Hand-over after the visit to the ocean research group.

They scatter floats over the sea in swarms and never collect them. They want a solar-powered drifting sensor float, without propulsion. It reports position, waves, air and water temperature, underwater sound and pictures of the sky by satellite. They will take 1,500 a year.

What they need:

- One year of work in salt water, from 5 °C upwards.
- At least 12 W of solar cells facing the sky.
- It ships in a carton of 220 × 220 × 550 mm inside, and weighs no more than 6 kg.
- The crew throws it overboard as packed. The client's water-soluble card packing lets go in the sea, and within 10 s of that the float must be in its working state without help.
- It comes upright from any capsize, and keeps at least 1 kg of lift in reserve for growth and kelp.
- Sealed to IP68, and tight when a breaker pushes it 5 m under.
- Two people will carry it by whatever sticks out furthest. Allow 25 N upwards at any outermost point.
- On command it must sink for good, within two hours, even in the coldest water.
- Whatever keeps it afloat must not break up into floating plastic crumbs.
- The battery stays at or below 100 Wh, so that it ships under the small-battery rules.

Money: the factory cost should stay under €700 a float, electronics included. Tooling for the whole product is capped at €60,000, which is €40 a float over the first year. We are a small marine instrument maker, so nothing may depend on tools that only pay at tens of thousands of floats.

**Design reasoning**

**What the sea and the carton ask**

Three cases size the float. At 5 m down the sea presses with 0.5 bar. Carried by two, half the weight hangs on one outermost point, 25 N. Thrown in as packed, it has to open by itself. The carton sets the layout.

**Where 12 W can lie flat**

Panels of this kind give 14 W from 0.104 m², so 12 W needs about 0.09 m². As a fixed round lid that is 340 mm across, and the carton is 220. The cells must therefore fold. I put one 324 × 80 mm panel of 3.5 W on each of four arms, which lie on the water in a cross 950 mm across.

Folded upwards, the arms would reach 760 mm above the bottom (hinge at 351, tip 409 further). Folded down beside a slim hull they end 58 mm below it. With the air probe on top, the packed float is 487 mm long.

**Lift, weight and coming upright**

The float weighs about 5.2 kg. A hull tube 114.3 mm across gains only 9 g of net lift per millimetre. Replacing the arms' lift would take some 150 mm more tube, and the hull with its probe, now 429 mm, would not fit the carton. So the arms carry the reserve.

They are cedar, 397 × 89 × 16 mm. A hollow moulded arm needs a long mould and is lost with one crack. Cracked wood still floats, and it leaves no plastic crumbs. In all the float displaces about 6.6 litres, 6.8 kg of sea water, so some 1.5 kg is spare.

A 0.87 kg steel ring on the bottom cap puts the centre of gravity an estimated 12 mm below the centre of buoyancy.

**A hull that stays dry**

The tube is 6061 aluminium with a 1.6 mm wall. At the bored seal lands 1.35 mm is left, and 0.5 bar gives about 2 MPa there. One size of O-ring, 106 × 3 mm, seals both ends and the lid. Two tie rods inside pull cap and hub ring onto the tube. They also clamp the ballast and steady the electronics tray, so the tube needs no screw holes.

The hub ring carries hinges, stops, cable sockets and lid. A die casting would suit its shape, but five moulds already draw on the €60,000, so it is turned from heavy tube and milled.

**Arms that open by themselves**

Hanging straight down, an arm's lift passes within millimetres of its hinge and hardly turns it. Two silicone bands start it. With the arm level they still pull an estimated 38 N together at 27 mm from the pin, 1.0 N m, or 0.9 after the set they take in the carton. The arm's weight in air needs 0.7 N m (0.41 kg at 0.17 m). Nothing locks the open arm, so it can dip with a wave.

A glass-filled PBT leaf under the arm's root turns with a 4.9 mm stainless pin in acetal bushes. A coiled cross pin fixes the pin in the leaf, so it cannot walk out.

The stop is a rubber buffer, 12 mm above the pin. With 25 N at the tip it takes 25 × 409 / 12 = 850 N on about 225 mm², 3.8 MPa. The hinge pin sees 23 MPa in shear and about 160 MPa in bending (425 N at 4.3 mm). Each clamp screw pulls on the wood with about 75 N under a 15 mm washer, 0.5 MPa. The cedar is weakest through those screws, at about 7 MPa.

**Sinking on command**

A motor valve needs a shaft seal and must still turn after a year of growth. I use a rubber stopper held by one nylon screw against a spring of 3.6 N/mm, compressed 12 mm: 43 N. On the screw thread's stress area of 8.8 mm² that is 4.9 MPa. A 20 W heater in a brass coupler melts the thread. A thin stainless bridge holds the coupler away from the cold cap, and a 260 °C thermal fuse guards it. The spring still gives 27 N as the stopper's lip leaves the straight bore, against an estimated 15 N of friction.

Air leaves through a membrane vent in the lid. At the first 35 mbar it passes about 75 ml a minute, so the 1.5 litres of reserve take at least 20 minutes.

**Power, aerial and wires**

The battery is a bought 2S4P pack, 7.2 V and 96 Wh. The power and main boards stand on a bent aluminium tray. The antenna board, with patch antenna and sky camera, sits under a clear polycarbonate window, above the metal ring. The hydrophone goes through the bottom cap, and the water thermistor is screwed into it from inside.

Each panel's lead leaves through a slot in the arm's root and loops to an M8 plug under the hub. From there the wires pass through a slanted drilling to one plug in the tray's deck.

**Making 1,500**

- Lid, window and leaf are injection moulded, with draft. The leaf needs three slides.
- Buffer and stopper are pressed in EPDM, parted away from their working faces.
- Arms are routed from quarter-sawn board, so that they swell little across, and dipped twice in epoxy varnish.
- Anchor pins and hinge pins are turned from bar.
- Cap, tie rods and coupler are turned; the tube is sawn and bored.
- Tray, battery strap and heater bridge are laser cut and bent; the ballast is cut from plate.

**Order of assembly and service**

The cap gets its sensors and scuttle unit first, then ballast and tie rods. The loaded tray stands on the rods while the cap's leads are plugged in the open. Tube, hub ring, antenna board and lid follow, and then the leak test. The arms go on last as finished units, so a panel or arm can be changed on a closed hull. Lifting the lid means taking out eight screws and the eight pins that hold the bands.

**Check against the brief**

- Solar cells: met, 14 W.
- Carton: met for the rigid parts, about 190 × 190 × 487 mm. The flexible lead loops, some 210 mm across, leave 5 mm a side for the card, which a trial pack must prove.
- Mass: met on the estimate, 5.2 kg.
- Opening within 10 s: to be tested. I expect 1 to 3 s. The electronics must wake by then too; the magnet for their wake sensor isn't in the model yet.
- Lift in reserve: met on the estimate with sealed wood, about 1.4 kg after a year. Cedar with every pore full would leave almost none, so the varnish matters; epoxy chalks in the sun and needs a UV-resistant topcoat.
- Coming upright: to be tested. I expect it from any heel with up to 1 kg of water in the cedar; beyond that the float may rest capsized.
- IP68 and 5 m: to be tested. The vent is the nearest limit, tight to 0.6 bar.
- 25 N at a tip: to be tested; the hinge pin's bending is the highest stress above. Annealed 316 yields at about 205 MPa, so the pin's extra bending inside the softer leaf must be worked out first.
- Sinking within two hours: to be tested. I estimate 4 to 15 minutes of heating and under an hour of flooding. Flooded, it is an estimated 1.3 kg heavier than the sea, so it stays down. An empty pack cannot finish the melt, so the float must fire while its reserve lasts.
- No plastic crumbs: met; air and wood carry it.
- Battery: met, 96 Wh.
- One year at sea: to be tested. Stainless screws sit in aluminium with only sealant between them and no anode; one must be added. The year's energy budget has yet to be worked out.
- Satellite link: to be tested, since the steel band pins stand 8 mm higher than the patch.
- Cost: not costed. The machined hub, wooden arms, shared O-ring and bought hardware serve it. Parts and the five moulds must be quoted against €700 and €60,000 before release.

design.py (build123d, millimetres) builds the pieces and their assembly, and ends with product, the parts list, where each made piece names the folder of its shop programs. Its other words: bodies: what moves as one, the first standing still; joins: how the copies of a body hold; joints: a tree, each at 0 in the pose drawn; holds_by: the pair that keeps a setting, or hand, or load; lifted: off the floor for this move; stops: copies that meet at the end of a range; springs: their two ends; cables: drawn only; order: each copy with the way it comes from, and how far; show: about six seconds of the product at work; comes_out: pulls right out; yearly: how many are made in a year; spec: the ratings, loads, sizes and flows of such a product. Part 1 of 2:

FILE: design.py
"""Solar drifting float: a sealed hull under a round hub, and four folding wooden arms with solar panels."""

from math import asin, atan2, cos, degrees, hypot, radians, sin, tan

from build123d import *


QUARTERS = (0, 90, 180, 270)
SIDES = (1, -1)
ON_BASE = (Align.CENTER, Align.CENTER, Align.MIN)
HANGING = (Align.CENTER, Align.CENTER, Align.MAX)
M3_CLEAR, M4_CLEAR, M5_CLEAR = 3.4, 4.5, 5.5
LEAD_IN = 0.5

# Hull: drawn tube 114.3 x 1.6, closed by two spigots with O-rings 106 x 3; under water
TUBE_D, TUBE_WALL, TUBE_L = 114.3, 1.6, 340
LAND_D, LAND_L = 111.6, 17
SEAL_RAMP, TUBE_RAMP, SEAL_RAMP_ANGLE = 2, 2.5, 20
SPIGOT_D, SPIGOT_L = LAND_D - 0.15, 15
ORING_ID, ORING_CORD = 106, 3
GROOVE_W, GROOVE_DEPTH, GROOVE_AT = 4, 2.25, 5
GROOVE_ROOT_D = LAND_D - 2 * GROOVE_DEPTH
RAMP_RISE = SEAL_RAMP * tan(radians(SEAL_RAMP_ANGLE))
TUBE_RAMP_RISE = TUBE_RAMP * tan(radians(SEAL_RAMP_ANGLE))

# Bottom cap, tie rods and ballast
CAP_D, CAP_FLANGE = 120, 4
CAP_H = CAP_FLANGE + SPIGOT_L
RECESS_D, RECESS_DEPTH, PORT_D = 22, 11, 15
ROD_X, ROD_AF, ROD_HEX_L, ROD_FOOT_L, ROD_TOP_L, ROD_THREAD_L = 43, 7, 298, 19, 17, 12
ROD_TIP_D, ROD_TIP_L, ROD_POINT_L, ROD_SINK_D = 3, 10, 3, 8
HYDROPHONE_AT, HYDROPHONE_D, HYDROPHONE_L, STEM_D, STEM_L = (13, 20), 19, 11, 8, 14
THERMISTOR_AT, THERMISTOR_THREAD_L, THERMISTOR_H = (-16, 21), 8, 8
CAP_M4_TAP_L, CAP_M3_TAP_L, DRILL_PAST_TAP = 11, 8, 2.5
POCKET_D, STEM_CLEAR = HYDROPHONE_D + 0.5, STEM_D + 0.2
BALLAST_D, BALLAST_BORE, BALLAST_H, BALLAST_CHAMFER = 109, 66, 19.05, 1
ROD_SEAT_D, ROD_SEAT_H = 9, 9.5
Z_ROD = CAP_H + ROD_SEAT_H

# Scuttle unit
STOPPER_FLANGE, STOPPER_NOSE_L, STOPPER_PLAY, STOPPER_BORE = 2.5, 6, 0.8, 4.6
SKIRT_L, SKIRT_T, SKIRT_SQUEEZE = 2.5, 1.6, 0.7
SPRING_PILOT_D, STOPPER_PILOT_H = 9.6, 3
SPRING_D, SPRING_WIRE, SPRING_COILS, SPRING_FITTED, SPRING_FREE = 13, 1.4, 6, 18, 30
COUPLER_AF, COUPLER_HEX_L, COUPLER_NOSE_L = 13, 20, 11
HEATER_THREAD_L, HEATER_H, HEATER_TAP_L, HEATER_DRILL_L = 11, 9, 11.6, 13.2
HEATER_VOLTS, HEATER_WATTS = 7.2, 20
RELEASE_HEAD_D, RELEASE_HEAD_H, RELEASE_SHOULDER_D, RELEASE_SHOULDER_L = 9, 3, 5, 18
RELEASE_THREAD_L, RELEASE_TAP_L, RELEASE_DRILL_L = 7, 8.5, 10
CUT_OUT_Z, CUT_OUT_D, CUT_OUT_L = 3, 4, 14
WIDE_WASHER_BORE, WIDE_WASHER_D, WIDE_WASHER_T = 5.3, 15, 1.2  # ISO 7093, here and on the arms
RUBBER_WASHER_BORE, RUBBER_WASHER_D, RUBBER_WASHER_T = 4.8, 9, 1.5
BRIDGE_T, BRIDGE_W, BRIDGE_SPAN, BRIDGE_L, BRIDGE_SCREW_X = 0.91, 16, 32, 63, 26
LEG_WINDOW_W, LEG_WINDOW_H = 11, 26
BEND_R, HEATER_CLEAR, FOOT_CORNER_R = 1.6, 6.6, 2
Z_STOPPER = RECESS_DEPTH - STOPPER_FLANGE
Z_RUBBER_WASHER = Z_STOPPER - WIDE_WASHER_T - RUBBER_WASHER_T
Z_SPRING = RECESS_DEPTH + STOPPER_NOSE_L
Z_COUPLER = Z_SPRING + SPRING_FITTED
Z_RELEASE = Z_COUPLER - COUPLER_NOSE_L - RELEASE_SHOULDER_L
BRIDGE_H = Z_COUPLER + COUPLER_HEX_L - CAP_H
Z_HEATER = CAP_H + BRIDGE_H + BRIDGE_T

# Hub ring; its own z runs down from the top face
HUB_D, HUB_FLANGE = 152, 3
HUB_H, LUG_CHAMFER, LUG_CHAMFER_ARC = 24, 4, 56
HUB_MOUTH_D, HUB_MOUTH_L, HUB_BORE_D, LEDGE_D, LEDGE_T = 104, 3.5, 100, 76, 6
RELIEF_D, RELIEF_FROM, RELIEF_TO = 107, 13, 25  # lightens the wall
LID_GROOVE_D = GROOVE_ROOT_D + 0.1
LUG_IN, LUG_OUT, KNUCKLE_BAY_R = 18, 26, 4.5
STOP_DEPTH, STOP_CHAMFER_ARC, STOP_RUN_OUT_R = 9, 21, 5.8
BOSS_AT, BOSS_D, BOSS_BLEND = 65.5, 17, 8
ENTRY_D, ENTRY_THREAD_L, ENTRY_BORE_D, ENTRY_DEPTH, ENTRY_SINK_D = 10, 10, 9, 15, 10.5
PASSAGE_D, PASSAGE_SLOPE = 7, 20
BULKHEAD_HEX_H, BULKHEAD_H, BULKHEAD_THREAD_L, BULKHEAD_NOSE_D = 4, 11, 7, 8  # M8 connector
ELBOW_GRIP, ELBOW_DROP, ELBOW_TAIL = 6.5, 4.5, 17
FUNNEL_L = (HUB_MOUTH_D - HUB_BORE_D) / 2 / tan(radians(PASSAGE_SLOPE))
PASSAGE_R, PASSAGE_Z = (HUB_MOUTH_D + HUB_BORE_D) / 4, -HUB_MOUTH_L - FUNNEL_L / 2
PASSAGE_L = (BOSS_AT - PASSAGE_R) / cos(radians(PASSAGE_SLOPE))
HINGE_X, HINGE_DROP, HINGE_BORE = 66, 17, 5
LUG_BORE, BUSH_L, BUSH_FLANGE_D, BUSH_FLANGE_T = 7, 8, 11, 1
ANCHOR_X, BAND_Y = 65, 12
LID_SCREW_X, LID_SCREW_Y, LID_TAP_L = 59, 22, 10.5
RUN_OUT_L = 1  # left clear of thread under the shoulders of lid screws and anchor pins
Z_HUB = CAP_FLANGE + TUBE_L + HUB_H
Z_HINGE = Z_HUB - HINGE_DROP
Z_TRAY = Z_HUB - HUB_H - SPIGOT_L
Z_LEDGE = Z_TRAY + LEDGE_T

# Top plate, window and what stands on them
PLATE_T, PLATE_EDGE_R = 4, 2
PILOT_H, PILOT_T, PILOT_ARC, PILOT_ANGLE = 2.5, 2, 16, 8
WINDOW_D, WINDOW_H, WINDOW_WALL, WINDOW_EDGE_R = 78, 15, 2.5, 4
WINDOW_FLANGE_D, WINDOW_FLANGE_T, WINDOW_PLAY = 84, 2, 0.3
GATE_FLAT, INSIDE_R = 0.4, 0.3
SOUND_PORT_D, MEMBRANE_D, MEMBRANE_T, DUCT_BORE, DUCT_D, DUCT_L, MIC_PORT_D = 1.6, 7, 0.3, 2, 5, 15, 0.5
LID_HEAD_D, LID_HEAD_H = 9, 2.5
LID_SHOULDER_D, LID_THREAD_L, ANCHOR_SHOULDER_D, SHOULDER_PLAY = 6, 8, 5.5, 0.5
FITTING_R, VENT_ANGLE, PROBE_ANGLE = 46.5, 270, 212
FITTING_D, FITTING_PITCH, FITTING_L, FITTING_CLEAR, FITTING_NUT_H = 6, 0.75, 8, 6.2, 2.5
VENT_D, VENT_H = 12, 6
PROBE_H, PROBE_D, PROBE_HOOK_R = 52, 2, 4
ANCHOR_D, ANCHOR_H, NECK_D, WAIST_Z, WAIST_R = 7, 11, 5, 7.5, 3
ANCHOR_SHANK_L, ANCHOR_SOCKET_AF, ANCHOR_SOCKET_L = 11, 2.5, 2.2
Z_PLATE = Z_HUB + PLATE_T
Z_CEILING = Z_PLATE + WINDOW_H - WINDOW_WALL
DRAFT = 1

# Arm, panel and hinge leaf; their own origin is the middle of the hinge axis
ARM_L, ARM_W, ARM_T, ARM_ROOT, ARM_TOP = 397, 89, 16, 12, 14
ARM_CORNER_R, ARM_EDGE_R = 2.5, 1.5
ARM_UNDER = ARM_TOP - ARM_T
SLOT_W = 36
SLOT_L, DRAIN_X, DRAIN_D = 90, 112, 5  # under the panel
ROOT_SCREW_X, ROOT_SCREW_Y, ROOT_SINK_D, ROOT_SCREW_L = 29, 31, 10.4, 25
CLAMP_SCREW_X, CLAMP_BORE_D, CLAMP_BORE_DEPTH = 78, 16, 4.5  # under the panel
PANEL_X, PANEL_L, PANEL_W, PANEL_T = 38, 324, 80, 3
PANEL_HOLES_L, PANEL_HOLES_W = 312, 68
PANEL_HOLE_D, PANEL_PILOT_D, PANEL_PILOT_L = 3.9, 2.3, 13.5
RIBBON_L, RIBBON_W, RIBBON_T = 272, 3.5, 0.3
PANEL_LEAD_D = 3.5
JUNCTION_X, JUNCTION_L, JUNCTION_W, JUNCTION_H = 54, 30, 16, 10
PANEL_MID = PANEL_X + PANEL_L / 2
LEAF_T, LEAF_WALL, LEAF_END, LEAF_HALF_W, LIP_H = 4, 3, 38, 48, 5
KNUCKLE_R, KNUCKLE_PLAY, KNUCKLE_CORNER_R, LEAF_ROOT_R = 6, 0.3, 5, 1
KNUCKLE_HALF_W = LUG_IN - BUSH_FLANGE_T - KNUCKLE_PLAY
TONGUE_END, TONGUE_IN, TONGUE_OUT, TONGUE_R = 90, 8, 42, 5  # under the arm
ROOT_WALL_TOP = 6.5
HEEL_T, HEEL_W, HEEL_TOP, HEEL_EDGE_R, HEEL_RIB_T, CORE_D = 4.8, 34, 16, 2, 3, 5
BUFFER_W, BUFFER_H, BUFFER_T, BUFFER_SQUEEZE, BUFFER_CORNER_R = 33, 8, 5, 0.3, 1
STUD_SPACING, STUD_D, STUD_L, STUD_BARB, STUD_HEAD_L = 11, 3.6, 4.6, 0.5, 3
HEEL_X, BUFFER_Z = HUB_D / 2 - HINGE_X - BUFFER_SQUEEZE + BUFFER_T, HEEL_TOP - BUFFER_H / 2
SWELL_ROOM = 1  # each side of the arm, and the travel of its screws across the grain; soaked, it grows 1.3
FIN_T, FIN_TOP, FIN_TAIL_TOP, TONGUE_ROOT = 4, 21.5, 11.5, 31
HORN_X, HORN_BEND_Z, HORN_BEND_R, HORN_TURN, HORN_TIP_L = 28.5, 19.5, 4.5, 70, 2.5
HORN_FOOT_W, HORN_FOOT_L = 5.8, 9.5
NUT_TRAP_D, NUT_TRAP_H, NUT_TRAP_AF, NUT_FLOOR = 14, 2, 8.2, 2.5
PIN_D, PIN_L, PIN_SLOT_W, PIN_SLOT_DEPTH = 4.9, 51, 1, 1.2
CROSS_PIN_D, CROSS_PIN_L = 2, 10  # ISO 8750
BAND_CORD, BAND_SLOPE = 3, 15
BAND_R = (NECK_D + BAND_CORD) / 2
BAND_FROM = Vector(ANCHOR_X - HINGE_X - 0.4, 0, Z_PLATE - Z_HINGE + WAIST_Z)
BAND_TO = Vector(HORN_X + HORN_BEND_R * (1 - cos(radians(BAND_SLOPE))), 0, HORN_BEND_Z + HORN_BEND_R * sin(radians(BAND_SLOPE)))
BAND_SPAN = BAND_TO - BAND_FROM
# Folded, the arm's underside comes to rest on the rim of the bottom cap.
RIM_IN, RIM_DOWN = HINGE_X - CAP_D / 2, Z_HINGE - LEAD_IN
FOLD = round(90 + degrees(atan2(RIM_IN, RIM_DOWN) - asin(-ARM_UNDER / hypot(RIM_IN, RIM_DOWN))), 2)

# Tray, battery and strap
SHEET_T, TRAY_W, TRAY_H, WEB_Y = 1.52, 96, 249, -19
DECK_Y, FOOT_Y, TRAY_ROUND_R = 38, 24, 51
TRAY_SCREWS = [(s * x, y) for x, y in ((43, -9), (33, 29)) for s in SIDES]
SPACERS, SPACER_L = [(29, -6), (-29, -6), (0, 29)], 40
GROMMET_Y, GROMMET_D, GROMMET_BORE = 9, 24, 19
ROD_GROMMET_D, ROD_GROMMET_BORE = 10, 7
DECK_SOCKET_AT, DECK_SOCKET_W, DECK_SOCKET_L, DECK_SOCKET_PLAY, DECK_SOCKET_BELOW, DECK_SOCKET_H, DECK_PLUG_H = (23, 14), 7, 16, 0.2, 10, 7, 13
CLINCH_HOLE, ROD_GUIDE_D, STANDOFF_L = 4.2, 5, 8
BATTERY_W, BATTERY_T, BATTERY_H = 68, 38, 75
STRAP_W, STRAP_SCREW_X, PAD_T, PAD_GAP = 50, 43.5, 3, 2
TAB_W, TAB_L, TAB_Y = 16, 22, 29
STRAP_SPAN, STRAP_H = BATTERY_W + 1, BATTERY_T + PAD_GAP
Z_BATTERY = Z_TRAY - TRAY_H + SHEET_T
Z_STRAP = Z_BATTERY + BATTERY_H + 0.4 - TAB_Y
DESICCANT_W, DESICCANT_H, DESICCANT_T = 60, 80, 15
Z_DESICCANT = Z_BATTERY + DESICCANT_H / 2 + 2

# Boards, each about its own middle; the two on the tray face +y
BOARD_T, BOARD_W, BOARD_HOLE, BOARD_CORNER_R, BOARD_INSET = 1.6, 80, 3.2, 3, 4
POWER_H, Z_POWER = 64, 198
MAIN_H, Z_MAIN = 72, 272
BOARD_Y = WEB_Y - SHEET_T + STANDOFF_L
MODEM_AT, MODEM_W, MODEM_H, MODEM_T, MODEM_LIFT = (-11, 3), 41, 45, 9, 4
MODEM_SCREWS, MODEM_HEADER_AT, MODEM_COAX_X = [(-16, 18), (16, -18), (-16, -18), (16, 18)], (15, 0), (6, -6)
MODEM_HOLE, COAX_AT, GPS_COAX_AT = 2.2, (5, -10.5), (5, 17.3)
# Inside the window
ANTENNA_BOARD_D = 70
PATCH_AT, PATCH_W, PATCH_T, PATCH_FEED = (0, -15.5), 25, 4, 2
CAMERA_AT, CAMERA_W, CAMERA_H = (-13, 14), 14, 12
Z_ANTENNA = Z_TRAY + SPACER_L

# JST series: pitch, length beyond the end pins, width, height of the header, height with the plug
JST = {"XH": (2.5, 4.9, 5.75, 7, 9.8), "VH": (3.96, 3.9, 8.5, 9.4, 16.5), "PH": (2, 3.9, 4.5, 6, 8)}
JST_WALL, JST_FLOOR, JST_GRIP = 0.7, 2, 0.04
JST_PIN_OFFSET, VH_PIN_HOLE = 0.55, 1.7
# Connectors by reference: series, ways, place on the board, turn
POWER_SOCKETS = {"BT2": ("XH", 2, (-26, 27), 0), "BT3": ("XH", 2, (-17, 27), 0), "BT4": ("XH", 2, (-8, 27), 0), "BT5": ("XH", 2, (1, 27), 0),
                 "BT1": ("VH", 3, (14, -25), 0), "J5": ("VH", 2, (-14, -25), 0), "J6": ("PH", 9, (19, 25), 0)}
MAIN_SOCKETS = {"J1": ("PH", 9, (19, -25), 180), "J2": ("PH", 12, (35, 10), 270), "J3": ("PH", 2, (-22, -31), 180), "J4": ("PH", 2, (-4, -31), 180)}
ANTENNA_SOCKETS = {"J1": ("PH", 12, (0, 5.2), 0), "J2": ("PH", 2, (-18, -19), 0)}


def polar(r, angle):
    return r * cos(radians(angle)), r * sin(radians(angle))


def quartered(x, y):
    """The eight places that (x, y) and (x, -y) take at the four hinges."""
    return [tuple(Vector(x, s * y).rotate(Axis.Z, a))[:2] for a in QUARTERS for s in SIDES]


def board_holes(height):
    return [(sx * (BOARD_W / 2 - BOARD_INSET), sy * (height / 2 - BOARD_INSET)) for sx in SIDES for sy in SIDES]


def spigot_outline(shoulder, way):
    """Half outline of a sealing spigot, from its shoulder to its end."""
    r, root = SPIGOT_D / 2, GROOVE_ROOT_D / 2
    steps = [(r, 0), (r, GROOVE_AT), (root, GROOVE_AT), (root, GROOVE_AT + GROOVE_W), (r, GROOVE_AT + GROOVE_W), (r, SPIGOT_L - SEAL_RAMP), (r - RAMP_RISE, SPIGOT_L)]
    return [(x, shoulder + way * z) for x, z in steps]


def half_section(points):
    """The face that a turned piece is revolved from."""
    with BuildSketch(Plane.XZ, mode=Mode.PRIVATE) as section:
        Polygon(*points, align=None)
    return section.sketch


def drilled(d, depth, thread=0, thread_l=0, angle=140):
    """A blind hole from z = 0 downward, with the drill's point and its thread at the major diameter."""
    mouth = [(thread / 2, 0), (thread / 2, -thread_l), (d / 2, -thread_l)] if thread else [(d / 2, 0)]
    with BuildPart(mode=Mode.PRIVATE) as hole:
        revolve(half_section([(0, 0), *mouth, (d / 2, -depth), (0, -depth - d / 2 / tan(radians(angle / 2)))]), Axis.Z)
    return hole.part


# ---------------------------------------------------------------- hull

def make_hull_tube():
    """Each mouth is wider than the O-ring on its spigot, so that the ring meets the ramp and not the edge."""
    outer, bore, land = TUBE_D / 2, TUBE_D / 2 - TUBE_WALL, LAND_D / 2
    mouth = [(land + TUBE_RAMP_RISE, 0), (land, TUBE_RAMP), (land, LAND_L), (bore, LAND_L + land - bore)]
    with BuildPart() as tube:
        revolve(half_section([(outer, 0), *mouth, *[(r, TUBE_L - z) for r, z in reversed(mouth)], (outer, TUBE_L)]), Axis.Z)
    return tube.part


CAP_OUTSIDE = [(CAP_D / 2 - LEAD_IN, 0), (CAP_D / 2, LEAD_IN), (CAP_D / 2, CAP_FLANGE), *spigot_outline(CAP_FLANGE, 1)]
CAP_INSIDE = [(RECESS_D / 2 + RAMP_RISE, 0), (RECESS_D / 2, SEAL_RAMP), (RECESS_D / 2, RECESS_DEPTH), (PORT_D / 2 + LEAD_IN, RECESS_DEPTH),
              (PORT_D / 2, RECESS_DEPTH + LEAD_IN), (PORT_D / 2, CAP_H)]
CAP_M4_HOLES = [(ROD_X, 0), (-ROD_X, 0), THERMISTOR_AT]
CAP_M3_HOLES = [(s * BRIDGE_SCREW_X, 0) for s in SIDES]


def make_bottom_cap():
    with BuildPart() as cap:
        revolve(half_section([*CAP_OUTSIDE, *reversed(CAP_INSIDE)]), Axis.Z)
        with Locations((0, 0, CAP_H)):
            with Locations(*CAP_M4_HOLES):
                add(drilled(3.3, CAP_M4_TAP_L + DRILL_PAST_TAP, 4, CAP_M4_TAP_L), mode=Mode.SUBTRACT)
            with Locations(*CAP_M3_HOLES):
                add(drilled(2.5, CAP_M3_TAP_L + DRILL_PAST_TAP, 3, CAP_M3_TAP_L), mode=Mode.SUBTRACT)
        # The hydrophone goes in from the sea's side, its face flush with the cap.
        with Locations(Location((*HYDROPHONE_AT, 0), (180, 0, 0))):
            CounterBoreHole(STEM_CLEAR / 2, POCKET_D / 2, HYDROPHONE_L)
    return cap.part


def make_ballast_ring():
    """0.87 kg as low as it can lie, which rights the float from any heel; its chamfer leads the tube over it."""
    with BuildPart() as ring:
        Cylinder(BALLAST_D / 2, BALLAST_H, align=ON_BASE)
        chamfer(ring.edges().sort_by(Axis.Z)[-1], BALLAST_CHAMFER)
        Hole(BALLAST_BORE / 2)
        with Locations((0, 0, BALLAST_H)):
            with GridLocations(2 * ROD_X, 0, 2, 1):
                CounterBoreHole(M4_CLEAR / 2, ROD_SEAT_D / 2, BALLAST_H - ROD_SEAT_H)
    return ring.part


# The tie rod's two ends as (radius, distance from the hexagon), from the tip inward
ROD_FOOT = [(2 - LEAD_IN, ROD_FOOT_L), (2, ROD_FOOT_L - LEAD_IN), (2, 0)]
ROD_TOP = [(LEAD_IN, ROD_TOP_L + ROD_TIP_L), (ROD_TIP_D / 2, ROD_TOP_L + ROD_TIP_L - ROD_POINT_L), (ROD_TIP_D / 2, ROD_TOP_L), (2, ROD_TOP_L - LEAD_IN), (2, 0)]


def make_tie_rod():
    """Its shoulder (z = 0) clamps the ballast; its point stands above the tube and finds the hub ring before the spigot enters."""
    corner, shoulder = ROD_AF / 2 / cos(radians(30)), ROD_AF / 2 - LEAD_IN
    with BuildPart() as rod:
        with BuildSketch():
            RegularPolygon(ROD_AF / 2, 6, major_radius=False)
        extrude(amount=ROD_HEX_L)
        revolve(half_section([(shoulder, ROD_HEX_L), (corner + 1, ROD_HEX_L), (corner + 1, ROD_HEX_L + shoulder - corner - 1)]), Axis.Z, mode=Mode.SUBTRACT)
        revolve(half_section([(0, 0), (0, -ROD_FOOT_L), *[(r, -z) for r, z in ROD_FOOT]]), Axis.Z)
        revolve(half_section([(r, ROD_HEX_L + z) for r, z in [(0, 0), (0, ROD_TOP_L + ROD_TIP_L), *ROD_TOP]]), Axis.Z)
    return rod.part


# ---------------------------------------------------------------- scuttle unit

def hat_section(span, height, length, thickness):
    """A bent strip with two feet on y = 0; span and height are inside sizes."""
    inner, outer = span / 2, span / 2 + thickness
    half = [(inner, height), (inner, 0), (length / 2, 0), (length / 2, thickness), (outer, thickness), (outer, height + thickness)]
    with BuildSketch(mode=Mode.PRIVATE) as hat:
        Polygon(*half, *[(-x, y) for x, y in reversed(half)], align=None)
        for corners, radius in (((half[0], half[4]), BEND_R), ((half[1], half[5]), BEND_R + thickness)):
            fillet([v for v in hat.vertices() if any(hypot(abs(v.X) - x, v.Y - y) < 0.01 for x, y in corners)], radius)
    return hat.sketch


def make_heater_bridge():
    """Thin stainless with a window in each leg, so that little of the heat reaches the cap and the sea."""
    with BuildPart() as bridge:
        extrude(Plane.XZ * hat_section(BRIDGE_SPAN, BRIDGE_H, BRIDGE_L, BRIDGE_T), BRIDGE_W / 2, both=True)
        fillet([e for e in bridge.edges().filter_by(Axis.Z) if abs(e.center().X) > BRIDGE_L / 2 - 0.01], FOOT_CORNER_R)
        with Locations(*CAP_M3_HOLES):
            Hole(M3_CLEAR / 2)
        Hole(HEATER_CLEAR / 2)
        with BuildSketch(Plane.YZ):
            with Locations((0, (BRIDGE_H + BRIDGE_T) / 2)):
                Rectangle(LEG_WINDOW_W, LEG_WINDOW_H)
        extrude(amount=BRIDGE_L / 2, both=True, mode=Mode.SUBTRACT)
    return bridge.part


def make_coupler():
    """The heater screws in from above and the nylon screw from below, up to its shoulder. Both holes are blind, and the cut-out lies across between their floors; z = 0 is the spring's seat."""
    with BuildPart() as coupler:
        with BuildSketch():
            RegularPolygon(COUPLER_AF / 2, 6, major_radius=False)
        extrude(amount=COUPLER_HEX_L)
        Cylinder(SPRING_PILOT_D / 2, COUPLER_NOSE_L, align=HANGING)
        chamfer(coupler.edges().sort_by(Axis.Z)[0], LEAD_IN)
        with Locations(Location((0, 0, -COUPLER_NOSE_L), (180, 0, 0))):
            add(drilled(3.3, RELEASE_DRILL_L, 4, RELEASE_TAP_L), mode=Mode.SUBTRACT)
        with Locations((0, 0, COUPLER_HEX_L)):
            add(drilled(5, HEATER_DRILL_L, 6, HEATER_TAP_L), mode=Mode.SUBTRACT)
        with Locations(Location((0, 0, CUT_OUT_Z), (90, 0, 0))):
            Cylinder(CUT_OUT_D / 2, 2 * COUPLER_AF, mode=Mode.SUBTRACT)
    return coupler.part


def make_stopper():
    """70 Shore, greased. Its skirt seals radially in the cap's recess and its bore on the screw's smooth shoulder, whatever the screw's length; the flange only seats it.
    The skirt is squeezed by more than the stopper's side play, so it stays tight where the screw stands off centre."""
    bore, pilot, seat = STOPPER_BORE / 2, SPRING_PILOT_D / 2, STOPPER_FLANGE + STOPPER_NOSE_L
    rim, lip = (RECESS_D - STOPPER_PLAY) / 2, RECESS_D / 2 + SKIRT_SQUEEZE
    with BuildPart() as stopper:
        revolve(half_section([(bore, 0), (rim - SKIRT_T, 0), (lip - SKIRT_T, -SKIRT_L), (lip, -SKIRT_L), (lip, LEAD_IN - SKIRT_L), (rim, LEAD_IN), (rim - 0.1, STOPPER_FLANGE),
                              ((PORT_D - STOPPER_PLAY) / 2, STOPPER_FLANGE), (SPRING_D / 2 + 0.1, seat), (pilot, seat), (pilot - 0.3, seat + STOPPER_PILOT_H),
                              (bore, seat + STOPPER_PILOT_H)]), Axis.Z)
    return stopper.part


def make_eject_spring():
    return make_ring(SPRING_D - 2 * SPRING_WIRE, SPRING_D, SPRING_FITTED)


# ---------------------------------------------------------------- hub

HUB_OUTSIDE = [(HUB_D / 2 - LEAD_IN, 0), (HUB_D / 2, -LEAD_IN), (HUB_D / 2, -HUB_H), *spigot_outline(-HUB_H, -1)]
HUB_MOUTH = [(HUB_MOUTH_D / 2 + LEAD_IN, 0), (HUB_MOUTH_D / 2, -LEAD_IN), (HUB_MOUTH_D / 2, -HUB_MOUTH_L), (HUB_BORE_D / 2, -HUB_MOUTH_L - FUNNEL_L)]
HUB_RELIEF = [(HUB_BORE_D / 2, -RELIEF_FROM), (RELIEF_D / 2, -RELIEF_FROM), (RELIEF_D / 2, -RELIEF_TO), (HUB_BORE_D / 2, -RELIEF_TO)]
HUB_INSIDE = [*HUB_MOUTH, *HUB_RELIEF, (HUB_BORE_D / 2, Z_LEDGE - Z_HUB), (LEDGE_D / 2, Z_LEDGE - Z_HUB), (LEDGE_D / 2, Z_TRAY - Z_HUB)]
STOP_CHAMFER_R = HUB_D / 2 - LEAD_IN + STOP_RUN_OUT_R
BAY_REACH = HUB_D / 2 + 10
DIAGONALS = [a + 45 for a in QUARTERS]


def boss_bay():
    """What is cut away between two hinges, round the boss of a cable entry."""
    with BuildSketch(mode=Mode.PRIVATE) as bay:
        with Locations((LUG_OUT, LUG_OUT)):
            Rectangle(BAY_REACH - LUG_OUT, BAY_REACH - LUG_OUT, align=Align.MIN)
        SlotCenterPoint((0, 0), polar(BOSS_AT, 45), BOSS_D, mode=Mode.SUBTRACT)
        fillet(bay.vertices().sort_by_distance((0, 0, 0))[:2], BOSS_BLEND)
    return bay.sketch


def knuckle_bay():
    """What is cut away between the two lugs of a hinge."""
    with BuildSketch(mode=Mode.PRIVATE) as bay:
        Rectangle(BAY_REACH, 2 * LUG_IN, align=(Align.MIN, Align.CENTER))
        Circle(TUBE_D / 2, mode=Mode.SUBTRACT)
        fillet(bay.vertices().sort_by(Axis.X)[:2], KNUCKLE_BAY_R)
    return bay.sketch


def make_hub_ring():
    with BuildPart() as hub:
        revolve(half_section([*HUB_OUTSIDE, *reversed(HUB_INSIDE)]), Axis.Z)
        # Lugs, cable bosses and the pads that stop the arms level stay standing under the flange.
        for bay, floor in ((boss_bay(), HUB_FLANGE), (knuckle_bay(), STOP_DEPTH)):
            with BuildSketch(Plane.XY.offset(-floor)):
                with PolarLocations(0, 4):
                    add(bay)
            extrude(amount=-HUB_H, mode=Mode.SUBTRACT)
        # Only the lugs are chamfered, for the leaves to swing past; the bosses keep their whole seal faces.
        corner = half_section([(HUB_D / 2 - LUG_CHAMFER, -HUB_H), (HUB_D / 2 + 1, -HUB_H), (HUB_D / 2 + 1, LUG_CHAMFER + 1 - HUB_H)])
        for a in QUARTERS:
            revolve(corner.rotate(Axis.Z, a - LUG_CHAMFER_ARC / 2), Axis.Z, LUG_CHAMFER_ARC, mode=Mode.SUBTRACT)
        # The lower edge of each stop pad is chamfered where the buffer meets it, and runs out before the lugs.
        edge = half_section([(HUB_D / 2 - LEAD_IN, -STOP_DEPTH), (STOP_CHAMFER_R, -STOP_DEPTH), (STOP_CHAMFER_R, STOP_RUN_OUT_R - STOP_DEPTH)])
        for a in QUARTERS:
            revolve(edge.rotate(Axis.Z, a - STOP_CHAMFER_ARC / 2), Axis.Z, STOP_CHAMFER_ARC, mode=Mode.SUBTRACT)
        with Locations(*[(x, y, -STOP_DEPTH) for x, y in quartered(*polar(STOP_CHAMFER_R, STOP_CHAMFER_ARC / 2))]):
            Cone(STOP_RUN_OUT_R, 1, STOP_RUN_OUT_R - 1, align=ON_BASE, mode=Mode.SUBTRACT)
        with BuildSketch():
            Circle(LID_GROOVE_D / 2 + GROOVE_W)
            Circle(LID_GROOVE_D / 2, mode=Mode.SUBTRACT)
        extrude(amount=-GROOVE_DEPTH, mode=Mode.SUBTRACT)
        with Locations(*quartered(LID_SCREW_X, LID_SCREW_Y)):
            add(drilled(3.3, LID_TAP_L + DRILL_PAST_TAP, 4, LID_TAP_L), mode=Mode.SUBTRACT)
        with Locations(*quartered(ANCHOR_X, BAND_Y)):
            Hole(2)
        with Locations(*quartered(LID_SCREW_X, LID_SCREW_Y), *quartered(ANCHOR_X, BAND_Y)):
            add(drilled(M4_CLEAR, RUN_OUT_L), mode=Mode.SUBTRACT)
        with Locations(Location((0, 0, Z_TRAY - Z_HUB), (180, 0, 0))):
            with GridLocations(2 * ROD_X, 0, 2, 1):
                CounterSinkHole(M4_CLEAR / 2, ROD_SINK_D / 2, LEDGE_T + 1, counter_sink_angle=90)
        with Locations(*TRAY_SCREWS):
            Hole(M3_CLEAR / 2)
        with PolarLocations(0, 4):
            with Locations(*[Location((HINGE_X, s * LUG_OUT, -HINGE_DROP), (-90 * s, 0, 0)) for s in SIDES]):
                CounterSinkHole(LUG_BORE / 2, LUG_BORE / 2 + 0.3, LUG_OUT, counter_sink_angle=90)
        # The wires of each panel's socket come up through a boss, where the drill's point turns them into a slanted drilling under the lid's seal.
        with PolarLocations(0, 4, 45):
            with Locations(Location((BOSS_AT, 0, -HUB_H), (180, 0, 0))):
                add(drilled(ENTRY_BORE_D, ENTRY_DEPTH, ENTRY_D, ENTRY_THREAD_L), mode=Mode.SUBTRACT)
                CounterSinkHole(ENTRY_BORE_D / 2, ENTRY_SINK_D / 2, ENTRY_THREAD_L, counter_sink_angle=90)
            with Locations(Location((PASSAGE_R, 0, PASSAGE_Z), (0, PASSAGE_SLOPE - 90, 0))):
                Cylinder(PASSAGE_D / 2, 2 * PASSAGE_L, mode=Mode.SUBTRACT)
    return hub.part


FITTINGS = [polar(FITTING_R, a) for a in (VENT_ANGLE, PROBE_ANGLE)]
PLATE_HOLES = [(LID_SHOULDER_D + SHOULDER_PLAY, quartered(LID_SCREW_X, LID_SCREW_Y)), (ANCHOR_SHOULDER_D + SHOULDER_PLAY, quartered(ANCHOR_X, BAND_Y)), (FITTING_CLEAR, FITTINGS)]
SLOPE = tan(radians(DRAFT))


def rings(builder, radius, z):
    """The circular edges of that radius at that height."""
    return [e for e in builder.edges().filter_by(GeomType.CIRCLE) if abs(e.radius - radius) < 0.01 and abs(e.arc_center.Z - z) < 0.01]


def make_top_plate():
    """Frosted polycarbonate with an infrared absorber for the weld; the stretched bands lie over its rounded rim."""
    rim, rebate, pilot = HUB_D / 2, WINDOW_FLANGE_D / 2 + 0.1, HUB_MOUTH_D / 2 - 0.2
    step, opening = WINDOW_FLANGE_T, WINDOW_D / 2 + WINDOW_PLAY
    with BuildPart() as plate:
        revolve(half_section([(rebate + step * SLOPE, 0), (rim, 0), (rim - PLATE_T * SLOPE, PLATE_T), (opening, PLATE_T), (opening + step * SLOPE, step), (rebate, step)]), Axis.Z)
        fillet(plate.edges().group_by(Axis.Z)[-1].sort_by(SortBy.LENGTH)[-1], PLATE_EDGE_R)
        fillet(rings(plate, rebate, step), INSIDE_R)
        # Four short pilots centre it in the hub ring, clear of the cable passages.
        tab = half_section([(pilot - PILOT_T, 0), (pilot - PILOT_T + 0.2, -PILOT_H), (pilot - LEAD_IN, -PILOT_H), (pilot - 0.05, LEAD_IN - PILOT_H), (pilot, 0)])
        for a in QUARTERS:
            revolve(tab.rotate(Axis.Z, a + PILOT_ANGLE), Axis.Z, PILOT_ARC)
        with BuildSketch(Plane.XY.offset(PLATE_T)):
            for d, places in PLATE_HOLES:
                with Locations(*places):
                    Circle(d / 2)
        extrude(amount=-PLATE_T, taper=-DRAFT, mode=Mode.SUBTRACT)
    return plate.part


def make_window():
    """Comes through the top plate from below. Clamped on its whole foot, its flange is laser welded through the clear resin into the plate's rebate, on a land over 2 wide."""
    top, lean = PLATE_T + WINDOW_H, 1.5 * SLOPE
    ceiling, crown = top - WINDOW_WALL, WINDOW_D / 2 - (top - WINDOW_FLANGE_T) * lean
    outer, inner, flange = WINDOW_D / 2, WINDOW_D / 2 - WINDOW_WALL, WINDOW_FLANGE_D / 2
    with BuildPart() as window:
        revolve(half_section([(inner, 0), (flange, 0), (flange - WINDOW_FLANGE_T * SLOPE, WINDOW_FLANGE_T - INSIDE_R), (flange - INSIDE_R, WINDOW_FLANGE_T), (outer, WINDOW_FLANGE_T),
                              (crown, top), (0, top), (0, ceiling), (inner - ceiling * lean, ceiling)]), Axis.Z)
        fillet(rings(window, crown, top), WINDOW_EDGE_R)
        fillet(rings(window, inner - ceiling * lean, ceiling), WINDOW_EDGE_R - WINDOW_WALL)
        fillet(rings(window, outer, WINDOW_FLANGE_T), INSIDE_R)
        # The microphone's port, shut from inside by a membrane
        Hole(SOUND_PORT_D / 2)
        # A flat on the flange keeps the gate's stub off the rebate.
        split(bisect_by=Plane.YZ.offset(flange - GATE_FLAT), keep=Keep.BOTTOM)
    return window.part


def make_anchor_pin():
    """Its shoulder stops on the hub ring, so that tightening does not crush the top plate; its round waist keeps a band high over the plate's rim."""
    r, shoulder = ANCHOR_D / 2, ANCHOR_SHOULDER_D / 2
    with BuildPart() as pin:
        revolve(half_section([(0, -ANCHOR_SHANK_L), (2 - LEAD_IN, -ANCHOR_SHANK_L), (2, LEAD_IN - ANCHOR_SHANK_L), (2, -PLATE_T), (shoulder, -PLATE_T), (shoulder, 0),
                              (r, 0), (r, ANCHOR_H - LEAD_IN), (r - LEAD_IN, ANCHOR_H), (0, ANCHOR_H)]), Axis.Z)
        with Locations((0, 0, WAIST_Z)):
            Torus(NECK_D / 2 + WAIST_R, WAIST_R, mode=Mode.SUBTRACT)
        with BuildSketch(Plane.XY.offset(ANCHOR_H)):
            RegularPolygon(ANCHOR_SOCKET_AF / 2, 6, major_radius=False)
        extrude(amount=-ANCHOR_SOCKET_L, mode=Mode.SUBTRACT)
    return pin.part


# ---------------------------------------------------------------- arms

ROOT_SCREWS, CLAMP_SCREWS = ([(x, s * ROOT_SCREW_Y) for s in SIDES] for x in (ROOT_SCREW_X, CLAMP_SCREW_X))
PANEL_SCREWS = [(PANEL_MID + sx * PANEL_HOLES_L / 2, sy * PANEL_HOLES_W / 2) for sx in SIDES for sy in SIDES]


def arm_outline():
    with BuildSketch(mode=Mode.PRIVATE) as outline:
        with Locations((ARM_ROOT, 0)):
            Rectangle(ARM_L, ARM_W, align=(Align.MIN, Align.CENTER))
            SlotOverall(2 * SLOT_L, SLOT_W, mode=Mode.SUBTRACT)
        ends = outline.vertices().group_by(Axis.X)
        fillet(ends[0] + ends[-1], ARM_CORNER_R)
    return outline.sketch


def make_arm():
    """Quarter-sawn cedar, sealed all over; the panel's screws are driven wet with sealant. With 25 N on its tip each clamp screw's washer presses on it with 0.5 MPa; wet, it bears 1.7."""
    with BuildPart() as arm:
        extrude(Plane.XY.offset(ARM_UNDER) * arm_outline(), ARM_T, dir=(0, 0, 1))
        levels = arm.edges().group_by(Axis.Z)
        fillet(levels[0] + levels[-1], ARM_EDGE_R)
        with Locations((0, 0, ARM_TOP)):
            with Locations(*ROOT_SCREWS):
                CounterSinkHole(M5_CLEAR / 2, ROOT_SINK_D / 2, counter_sink_angle=90)
            with Locations(*CLAMP_SCREWS):
                CounterBoreHole(M5_CLEAR / 2, CLAMP_BORE_D / 2, CLAMP_BORE_DEPTH)
            with Locations((DRAIN_X, 0)):
                Hole(DRAIN_D / 2)
            with Locations(*PANEL_SCREWS):
                add(drilled(PANEL_PILOT_D, PANEL_PILOT_L, angle=118), mode=Mode.SUBTRACT)
    return arm.part


def fin_blade(thickness):
    """The drafted slab that a fin or rib of the hinge leaf is cut from, about y = 0."""
    top = thickness / 2 - (FIN_TOP + 1 - ARM_UNDER) * SLOPE
    with BuildPart(mode=Mode.PRIVATE) as blade:
        with BuildSketch(Plane.YZ):
            Polygon((-thickness / 2, ARM_UNDER), (thickness / 2, ARM_UNDER), (top, FIN_TOP + 1), (-top, FIN_TOP + 1), align=None)
        extrude(amount=TONGUE_END)
    return blade.part


def horn_path():
    """The centre line of a horn in side view: up from its foot, and outward over the band."""
    with BuildLine(mode=Mode.PRIVATE) as path:
        neck = Line((HORN_X, HEEL_TOP), (HORN_X, HORN_BEND_Z))
        bend = JernArc(neck @ 1, neck % 1, HORN_BEND_R, -HORN_TURN)
        Line(bend @ 1, bend @ 1 + HORN_TIP_L * (bend % 1))
    return Wire(path.edges())


def horn():
    """A hook about y = 0, as round and as thick as the anchor pin's waist, so that the band meets no edge."""
    with BuildPart(mode=Mode.PRIVATE) as hook:
        with BuildSketch(Plane.XY.offset(HEEL_TOP)):
            with Locations((HORN_X, 0)):
                Circle(NECK_D / 2)
        sweep(path=Plane.XZ * horn_path())
        fillet(hook.faces().filter_by(GeomType.PLANE).sort_by(Axis.Z)[-1].edges(), 0.4 * NECK_D)
        with BuildSketch(Plane.XY.offset(ARM_UNDER)):
            with Locations((HORN_X + (HORN_FOOT_L - HORN_FOOT_W) / 2, 0)):
                SlotOverall(HORN_FOOT_L, HORN_FOOT_W)
        extrude(amount=HEEL_TOP - ARM_UNDER, taper=DRAFT)
    return hook.part


def make_hinge_leaf():
    """A shoe under the arm's root. Two fins run from the knuckle to the clamp screws; they carry the heel with its buffer, and the horns for the bands."""
    wall_x, lip_top, lip_in = ARM_ROOT - LEAF_WALL - 0.2, ARM_UNDER + LIP_H, ARM_W / 2 + SWELL_ROOM
    heel_back, lean = HEEL_X + HEEL_T, (HEEL_TOP - ARM_UNDER) * SLOPE
    parting = Plane.XY.offset(ARM_UNDER)
    with BuildPart() as leaf:
        # Sole, with a tongue under each prong of the arm
        half = [(-KNUCKLE_R, KNUCKLE_HALF_W), (wall_x, KNUCKLE_HALF_W), (wall_x, LEAF_HALF_W), (LEAF_END, LEAF_HALF_W), (LEAF_END + 2 * (LEAF_HALF_W - TONGUE_OUT), TONGUE_OUT),
                (TONGUE_END, TONGUE_OUT), (TONGUE_END, TONGUE_IN), (TONGUE_ROOT, TONGUE_IN)]
        with BuildSketch(parting) as sole:
            Polygon(*[(x, -y) for x, y in half], *reversed(half), align=None)
            fillet([v for v in sole.vertices() if any(hypot(v.X - x, abs(v.Y) - y) < 0.01 for x, y in (half[5], half[7]))], TONGUE_R)
        extrude(amount=-LEAF_T, taper=DRAFT)
        fillet(leaf.edges().filter_by(Axis.Y).group_by(Axis.Z)[0].sort_by(Axis.X)[0], LEAF_T - 0.5)
        # Knuckle
        with BuildSketch(parting):
            Rectangle(2 * KNUCKLE_R, 2 * KNUCKLE_HALF_W)
        extrude(amount=KNUCKLE_R - ARM_UNDER, taper=DRAFT)
        fillet(leaf.edges().filter_by(Axis.Y).group_by(Axis.Z)[-1], KNUCKLE_CORNER_R)
        # Heel, as wide as the arm's slot allows
        with BuildPart():
            with BuildSketch(Plane.XZ) as heel:
                Polygon((HEEL_X - lean, ARM_UNDER), (heel_back, ARM_UNDER), (heel_back - lean, HEEL_TOP), (HEEL_X, HEEL_TOP), align=None)
                fillet(heel.vertices().group_by(Axis.Y)[-1].sort_by(Axis.X)[-1], HEEL_EDGE_R)
            extrude(amount=HEEL_W, both=True)
            add(fin_blade(HEEL_W), mode=Mode.INTERSECT)
        # One rib backs the heel, the other ties it to the knuckle.
        with BuildPart():
            with BuildSketch(Plane.XZ):
                Polygon((heel_back - 1, ARM_UNDER), (TONGUE_ROOT - 2, ARM_UNDER), (TONGUE_ROOT - 2.5, ROOT_WALL_TOP), (heel_back, HEEL_TOP - 1), (heel_back - HEEL_EDGE_R, HEEL_TOP - 1), align=None)
                Polygon((HINGE_BORE / 2, ARM_UNDER), (HEEL_X + 1, ARM_UNDER), (HEEL_X + 1, KNUCKLE_R - 1), (HINGE_BORE / 2, KNUCKLE_R - 1), align=None)
            extrude(amount=HEEL_RIB_T, both=True)
            add(fin_blade(HEEL_RIB_T), mode=Mode.INTERSECT)
        with BuildPart() as side:
            # Root wall, falling from the fin to the lip, and the lip along the arm's edge
            with BuildSketch(parting) as plan:
                Polygon((wall_x, BAND_Y), (wall_x + LEAF_WALL, BAND_Y), (wall_x + LEAF_WALL, lip_in), (LEAF_END, lip_in), (LEAF_END, LEAF_HALF_W), (wall_x, LEAF_HALF_W), align=None)
                fillet(plan.vertices().sort_by_distance((wall_x + LEAF_WALL, lip_in))[0], ARM_CORNER_R)
            extrude(amount=ROOT_WALL_TOP - ARM_UNDER, taper=DRAFT)
            with BuildSketch(Plane.YZ):
                Polygon((SLOT_W / 2, ROOT_WALL_TOP), (lip_in - 1, lip_top), (LEAF_HALF_W + 1, lip_top), (LEAF_HALF_W + 1, HEEL_TOP), (SLOT_W / 2, HEEL_TOP), align=None)
            extrude(amount=LEAF_END + 1, mode=Mode.SUBTRACT)
            # Fin: low under the buffer, and rising behind the horn between the band's two runs
            with BuildPart():
                with BuildSketch(Plane.XZ.offset(-BAND_Y)) as flank:
                    rises = [(HORN_X - 2, FIN_TOP), (HORN_X - 7, HEEL_TOP)]
                    Polygon((0, ARM_UNDER), (TONGUE_END - 2, ARM_UNDER), (TONGUE_END - 2.5, 1), (HORN_X + HORN_FOOT_L / 2, FIN_TAIL_TOP), (HORN_X, FIN_TAIL_TOP), (HORN_X, FIN_TOP), *rises,
                            (HEEL_X + 1, HEEL_TOP), (HEEL_X + 1, ROOT_WALL_TOP), (KNUCKLE_R / 2, ROOT_WALL_TOP), (0, KNUCKLE_R - 1), align=None)
                    fillet([v for v in flank.vertices() if any(hypot(v.X - x, v.Y - z) < 0.01 for x, z in rises)], HEEL_EDGE_R)
                extrude(amount=FIN_T, both=True)
                with Locations((0, BAND_Y)):
                    add(fin_blade(FIN_T), mode=Mode.INTERSECT)
            with Locations((0, BAND_Y)):
                add(horn())
        mirror(side.part, Plane.XZ)
        floors = leaf.faces().filter_by(Plane.XY).filter_by_position(Axis.Z, ARM_UNDER - 0.01, ARM_UNDER + 0.01)
        walls = [e for face in leaf.faces() if face.center().Z > ARM_UNDER + 0.01 for e in face.edges()]
        fillet([e for floor in floors if floor.area > 100 for e in floor.edges() if e in walls and abs(e.center().Y) < lip_in + 0.1], LEAF_ROOT_R)
        # Cored from below where heel, fins and sole meet
        with BuildSketch(parting.offset(-LEAF_T)):
            with Locations((HEEL_X + HEEL_T / 2, 0)):
                with GridLocations(0, BAND_Y, 1, 3):
                    Circle(CORE_D / 2)
        extrude(amount=LEAF_T - 1, taper=15 * DRAFT, mode=Mode.SUBTRACT)
        # Trapped nuts under the sole; traps and holes are long across the arm's grain.
        with BuildSketch(parting.offset(-LEAF_T)):
            with Locations(*ROOT_SCREWS, *CLAMP_SCREWS):
                SlotCenterToCenter(SWELL_ROOM, NUT_TRAP_D, rotation=90)
        extrude(amount=-NUT_TRAP_H, taper=2 * DRAFT)
        with BuildSketch(parting.offset(-NUT_FLOOR)):
            with Locations(*ROOT_SCREWS, *CLAMP_SCREWS):
                with GridLocations(0, SWELL_ROOM, 1, 2):
                    RegularPolygon(NUT_TRAP_AF / 2, 6, major_radius=False, rotation=90)
        extrude(amount=-LEAF_T, taper=-DRAFT, mode=Mode.SUBTRACT)
        with BuildSketch(parting):
            with Locations(*ROOT_SCREWS, *CLAMP_SCREWS):
                SlotCenterToCenter(SWELL_ROOM, M5_CLEAR, rotation=90)
        extrude(amount=-LEAF_T, mode=Mode.SUBTRACT)
        # Holes for the buffer's studs, the hinge pin and its cross pin
        with BuildSketch(Plane.YZ.offset(HEEL_X - 1)):
            with Locations((0, BUFFER_Z)):
                with GridLocations(STUD_SPACING, 0, 2, 1):
                    Circle(STUD_D / 2)
        extrude(amount=HEEL_T + 2, mode=Mode.SUBTRACT)
        Cylinder(HINGE_BORE / 2, 2 * LUG_OUT, rotation=(90, 0, 0), mode=Mode.SUBTRACT)
        Hole(CROSS_PIN_D / 2)
    return leaf.part

def make_buffer():
    stem, barb, tip = STUD_D / 2, STUD_D / 2 + STUD_BARB, STUD_L + STUD_HEAD_L
    with BuildPart() as buffer:
        with BuildSketch():
            RectangleRounded(BUFFER_W, BUFFER_H, BUFFER_CORNER_R)
        extrude(amount=-2 * BUFFER_T)
        with Locations((0, 0, -BUFFER_T - HUB_D / 2)):
            Cylinder(HUB_D / 2, 2 * BUFFER_H, rotation=(90, 0, 0), mode=Mode.SUBTRACT)
        fillet(buffer.faces().sort_by(Axis.Z)[0].edges(), BUFFER_CORNER_R / 2)
        with BuildPart(mode=Mode.PRIVATE) as stud:
            revolve(half_section([(0, 0), (stem, 0), (stem, STUD_L), (barb, STUD_L), (barb, STUD_L + LEAD_IN), (stem - LEAD_IN, tip), (0, tip)]), Axis.Z)
        with GridLocations(STUD_SPACING, 0, 2, 1):
            add(stud.part)
    return buffer.part


def make_hinge_pin():
    """A cross pin through its middle makes it fast in the leaf, so it turns in the bushes and cannot walk out; the slot in its end lines up the holes.
    It is 0.1 under the bushes' size, and so runs free when they are pressed in and wet."""
    with BuildPart() as pin:
        Cylinder(PIN_D / 2, PIN_L)
        chamfer(pin.edges().filter_by(GeomType.CIRCLE), LEAD_IN)
        Cylinder(CROSS_PIN_D / 2, 2 * PIN_D, rotation=(90, 0, 0), mode=Mode.SUBTRACT)
        with Locations((0, 0, PIN_L / 2)):
            Box(2 * PIN_D, PIN_SLOT_W, PIN_SLOT_DEPTH, align=HANGING, mode=Mode.SUBTRACT)
    return pin.part


# ---------------------------------------------------------------- tray and boards

def web_holes():
    """Places (x, z) of the standoffs and of the strap's nuts on the tray's web."""
    standoffs = [(x, z + y) for z, height in ((Z_POWER, POWER_H), (Z_MAIN, MAIN_H)) for x, y in board_holes(height)]
    return standoffs, [(s * STRAP_SCREW_X, Z_STRAP) for s in SIDES]


def flange_outline(reach):
    """Plan of the tray's deck or foot, rounded for the tube to pass over it."""
    with BuildSketch(mode=Mode.PRIVATE) as plan:
        Circle(TRAY_ROUND_R)
        Rectangle(TRAY_W, 2 * TRAY_ROUND_R, align=(Align.CENTER, Align.MAX))
        with Locations((0, reach)):
            Rectangle(TUBE_D, reach - WEB_Y + SHEET_T, align=(Align.CENTER, Align.MAX), mode=Mode.INTERSECT)
    return plan.sketch


def make_tray():
    """A channel that hangs by its deck (z = 0) under the hub ring; two grommets in its foot grip the tie rods."""
    back, t = WEB_Y - SHEET_T, SHEET_T
    with BuildPart() as tray:
        with BuildSketch(Plane.YZ) as channel:
            Polygon((back, 0), (back, -TRAY_H), (FOOT_Y, -TRAY_H), (FOOT_Y, t - TRAY_H), (WEB_Y, t - TRAY_H), (WEB_Y, -t), (DECK_Y, -t), (DECK_Y, 0), align=None)
            columns = channel.vertices().group_by(Axis.X)
            fillet(columns[1], BEND_R)
            fillet(channel.vertices().group_by(Axis.X)[0], BEND_R + t)
        extrude(amount=TUBE_D / 2, both=True)
        extrude(flange_outline(DECK_Y), TRAY_H, dir=(0, 0, -1), mode=Mode.INTERSECT)
        with GridLocations(2 * ROD_X, 0, 2, 1):
            Hole(ROD_GUIDE_D / 2, t)
            with Locations((0, 0, t - TRAY_H)):
                Hole(ROD_GROMMET_D / 2, t)
        with BuildSketch():
            with Locations(DECK_SOCKET_AT):
                Rectangle(DECK_SOCKET_W + DECK_SOCKET_PLAY, DECK_SOCKET_L + DECK_SOCKET_PLAY)
        extrude(amount=-t, mode=Mode.SUBTRACT)
        with Locations(*TRAY_SCREWS, *SPACERS):
            Hole(CLINCH_HOLE / 2, t)
        with Locations((0, GROMMET_Y)):
            Hole(GROMMET_D / 2, t)
        with BuildSketch(Plane.XZ.offset(-WEB_Y)):
            with Locations(*[(x, z - Z_TRAY) for group in web_holes() for x, z in group]):
                Circle(CLINCH_HOLE / 2)
        extrude(amount=t, mode=Mode.SUBTRACT)
    return tray.part


def make_battery_strap():
    with BuildPart() as strap:
        extrude(Plane.XZ * hat_section(STRAP_SPAN, STRAP_H, TRAY_W, SHEET_T), STRAP_W / 2, both=True)
        fillet([e for e in strap.edges().filter_by(Axis.Z) if abs(e.center().X) > TRAY_W / 2 - 0.01], FOOT_CORNER_R)
        with GridLocations(2 * STRAP_SCREW_X, 0, 2, 1):
            Hole(M3_CLEAR / 2)
        # The tab reaches over the battery and keeps it down on the tray's foot.
        top, tip = STRAP_H + SHEET_T, STRAP_H - TAB_L
        with BuildSketch(Plane.YZ) as tab:
            Polygon((0, top), (0, STRAP_H), (TAB_Y, STRAP_H), (TAB_Y, tip), (TAB_Y + SHEET_T, tip), (TAB_Y + SHEET_T, top), align=None)
            for corner, radius in (((TAB_Y, STRAP_H), BEND_R), ((TAB_Y + SHEET_T, top), BEND_R + SHEET_T)):
                fillet(tab.vertices().sort_by_distance(corner)[0], radius)
        extrude(amount=TAB_W / 2, both=True)
    return strap.part


MODEM_HOLES = [(MODEM_AT[0] + x, MODEM_AT[1] + y) for x, y in MODEM_SCREWS]


def make_power_board():
    with BuildPart() as board:
        with BuildSketch():
            RectangleRounded(BOARD_W, POWER_H, BOARD_CORNER_R)
        extrude(amount=BOARD_T)
        with Locations(*board_holes(POWER_H)):
            Hole(BOARD_HOLE / 2)
        for series, ways, (x, y), _ in (POWER_SOCKETS["BT1"], POWER_SOCKETS["J5"]):
            with Locations((x, y + JST_PIN_OFFSET)):
                with GridLocations(JST[series][0], 0, ways, 1):
                    Hole(VH_PIN_HOLE / 2)
    return board.part


def make_main_board():
    with BuildPart() as board:
        with BuildSketch():
            RectangleRounded(BOARD_W, MAIN_H, BOARD_CORNER_R)
        extrude(amount=BOARD_T)
        with Locations(*board_holes(MAIN_H)):
            Hole(BOARD_HOLE / 2)
        with Locations(*MODEM_HOLES):
            Hole(MODEM_HOLE / 2)
    return board.part


def make_antenna_board():
    with BuildPart() as board:
        Cylinder(ANTENNA_BOARD_D / 2, BOARD_T, align=ON_BASE)
        with Locations(*SPACERS):
            Hole(BOARD_HOLE / 2)
        Hole(MIC_PORT_D / 2)
    return board.part


# ---------------------------------------------------------------- bought units

def make_solar_panel():
    with BuildPart() as panel:
        with BuildSketch(Plane.XY.offset(ARM_TOP)):
            with Locations((PANEL_MID, 0)):
                RectangleRounded(PANEL_L, PANEL_W, 2)
            with Locations(*PANEL_SCREWS):
                SlotCenterToCenter(SWELL_ROOM, PANEL_HOLE_D, rotation=90, mode=Mode.SUBTRACT)
        extrude(amount=PANEL_T)
        with BuildSketch(Plane.XY.offset(ARM_TOP)):
            with Locations((JUNCTION_X + JUNCTION_L / 2, 0)):
                RectangleRounded(JUNCTION_L, JUNCTION_W, 3)
        extrude(amount=-JUNCTION_H)
    return panel.part


def make_bus_ribbon():
    """The tinned copper ribbon that strings the panel's cells."""
    with BuildPart() as ribbon:
        with Locations((PANEL_MID, 0, ARM_TOP + PANEL_T)):
            Box(RIBBON_L, RIBBON_W, RIBBON_T, align=ON_BASE)
    return ribbon.part


def make_band():
    """A silicone loop of 18 x 3, drawn stretched by a third from its pin (x = 0) to its horn."""
    with BuildPart() as band:
        with BuildSketch(Plane.YZ):
            with GridLocations(2 * BAND_R, 0, 2, 1):
                Circle(BAND_CORD / 2)
        extrude(amount=BAND_SPAN.length)
        for x, turn in ((0, 180), (BAND_SPAN.length, -180)):
            with BuildSketch(Plane.YZ.offset(x)):
                with Locations((BAND_R, 0)):
                    Circle(BAND_CORD / 2)
            revolve(axis=Axis((x, 0, 0), (0, 0, 1 if turn > 0 else -1)), revolution_arc=180)
    return band.part


def make_hex_fitting(across, head_h, thread_d, thread_l, nose_d=0, nose_h=0, bore=0):
    """A hexagon on z = 0 with its thread below and a round nose above."""
    with BuildPart() as fitting:
        with BuildSketch():
            RegularPolygon(across / 2, 6, major_radius=False)
        extrude(amount=head_h)
        Cylinder(thread_d / 2, thread_l, align=HANGING)
        if nose_d:
            Cylinder(nose_d / 2, nose_h, align=ON_BASE)
        if bore:
            Hole(bore / 2)
    return fitting.part


def make_panel_socket():
    return make_hex_fitting(13, BULKHEAD_HEX_H, ENTRY_D, BULKHEAD_THREAD_L, BULKHEAD_NOSE_D, BULKHEAD_H)


def make_panel_plug():
    """An angled plug moulded onto the panel's lead; z = 0 is where it meets the socket's nose, and the lead leaves along x."""
    with BuildPart() as plug:
        Cylinder(5.5, ELBOW_GRIP, align=HANGING)
        Cylinder(4.5, 2 * ELBOW_DROP, align=ON_BASE)
        fillet(plug.edges().sort_by(Axis.Z)[-1], 2)
        with Locations(Location((0, 0, ELBOW_DROP), (0, 90, 0))):
            Cone(3.8, 2.8, ELBOW_TAIL, align=ON_BASE)
        Cylinder(BULKHEAD_NOSE_D / 2, ELBOW_GRIP, align=HANGING, mode=Mode.SUBTRACT)
    return plug.part


def make_heater():
    return make_hex_fitting(10, 4, 6, HEATER_THREAD_L, 6, HEATER_H)


def make_cut_out():
    with BuildPart() as cut_out:
        Cylinder(CUT_OUT_D / 2 - 0.05, CUT_OUT_L)
        chamfer(cut_out.edges().filter_by(GeomType.CIRCLE), LEAD_IN)
    return cut_out.part


def make_water_thermistor():
    return make_hex_fitting(7, 4, 4, THERMISTOR_THREAD_L, 4, THERMISTOR_H)


def make_spacer():
    with BuildPart() as spacer:
        add(make_hex_fitting(5.5, SPACER_L, 3, 6))
        with Locations((0, 0, SPACER_L)):
            Hole(1.5, 9)
    return spacer.part


def make_vent():
    with BuildPart() as vent:
        add(make_hex_fitting(10, VENT_H / 2, FITTING_D, FITTING_L))
        with Locations((0, 0, VENT_H / 2)):
            Cylinder(VENT_D / 2, VENT_H / 2, align=ON_BASE)
        fillet(vent.edges().sort_by(Axis.Z)[-1], 1.5)
    return vent.part


def make_air_probe():
    """A thin stalk with its thermistor bead hanging from a hook."""
    with BuildPart() as probe:
        add(make_hex_fitting(8, 3, FITTING_D, FITTING_L))
        with BuildLine(Plane.XZ):
            Line((0, 0), (0, PROBE_H))
            TangentArc((0, PROBE_H), (2 * PROBE_HOOK_R, PROBE_H), tangent=(0, 1))
        with BuildSketch():
            Circle(PROBE_D / 2)
        sweep()
        with Locations((2 * PROBE_HOOK_R, 0, PROBE_H)):
            Cylinder(0.8 * PROBE_D, 6, align=HANGING)
    return probe.part


def make_sound_duct():
    """Drawn as fitted: the window shortens it by about 1, so it stays shut at both ends."""
    return make_ring(DUCT_BORE, DUCT_D, Z_CEILING - Z_ANTENNA - BOARD_T)


def make_hydrophone():
    """The element floats in urethane, with its face (z = 0) in the sea."""
    with BuildPart() as hydrophone:
        Cylinder(HYDROPHONE_D / 2, HYDROPHONE_L, align=ON_BASE)
        Cylinder(STEM_D / 2, HYDROPHONE_L + STEM_L, align=ON_BASE)
        chamfer(hydrophone.edges().filter_by(GeomType.CIRCLE).sort_by(SortBy.RADIUS)[-2:], LEAD_IN)
    return hydrophone.part


def make_battery():
    """Eight 18650 cells lying two deep and four high in a sleeve."""
    with BuildPart() as battery:
        with BuildSketch(Plane.YZ):
            RectangleRounded(BATTERY_T, BATTERY_H, 9.5, align=(Align.MIN, Align.MIN))
        extrude(amount=BATTERY_W / 2, both=True)
    return battery.part


def make_slab(length, width, height, corner):
    with BuildPart() as slab:
        with BuildSketch():
            RectangleRounded(length, width, corner)
        extrude(amount=height)
    return slab.part
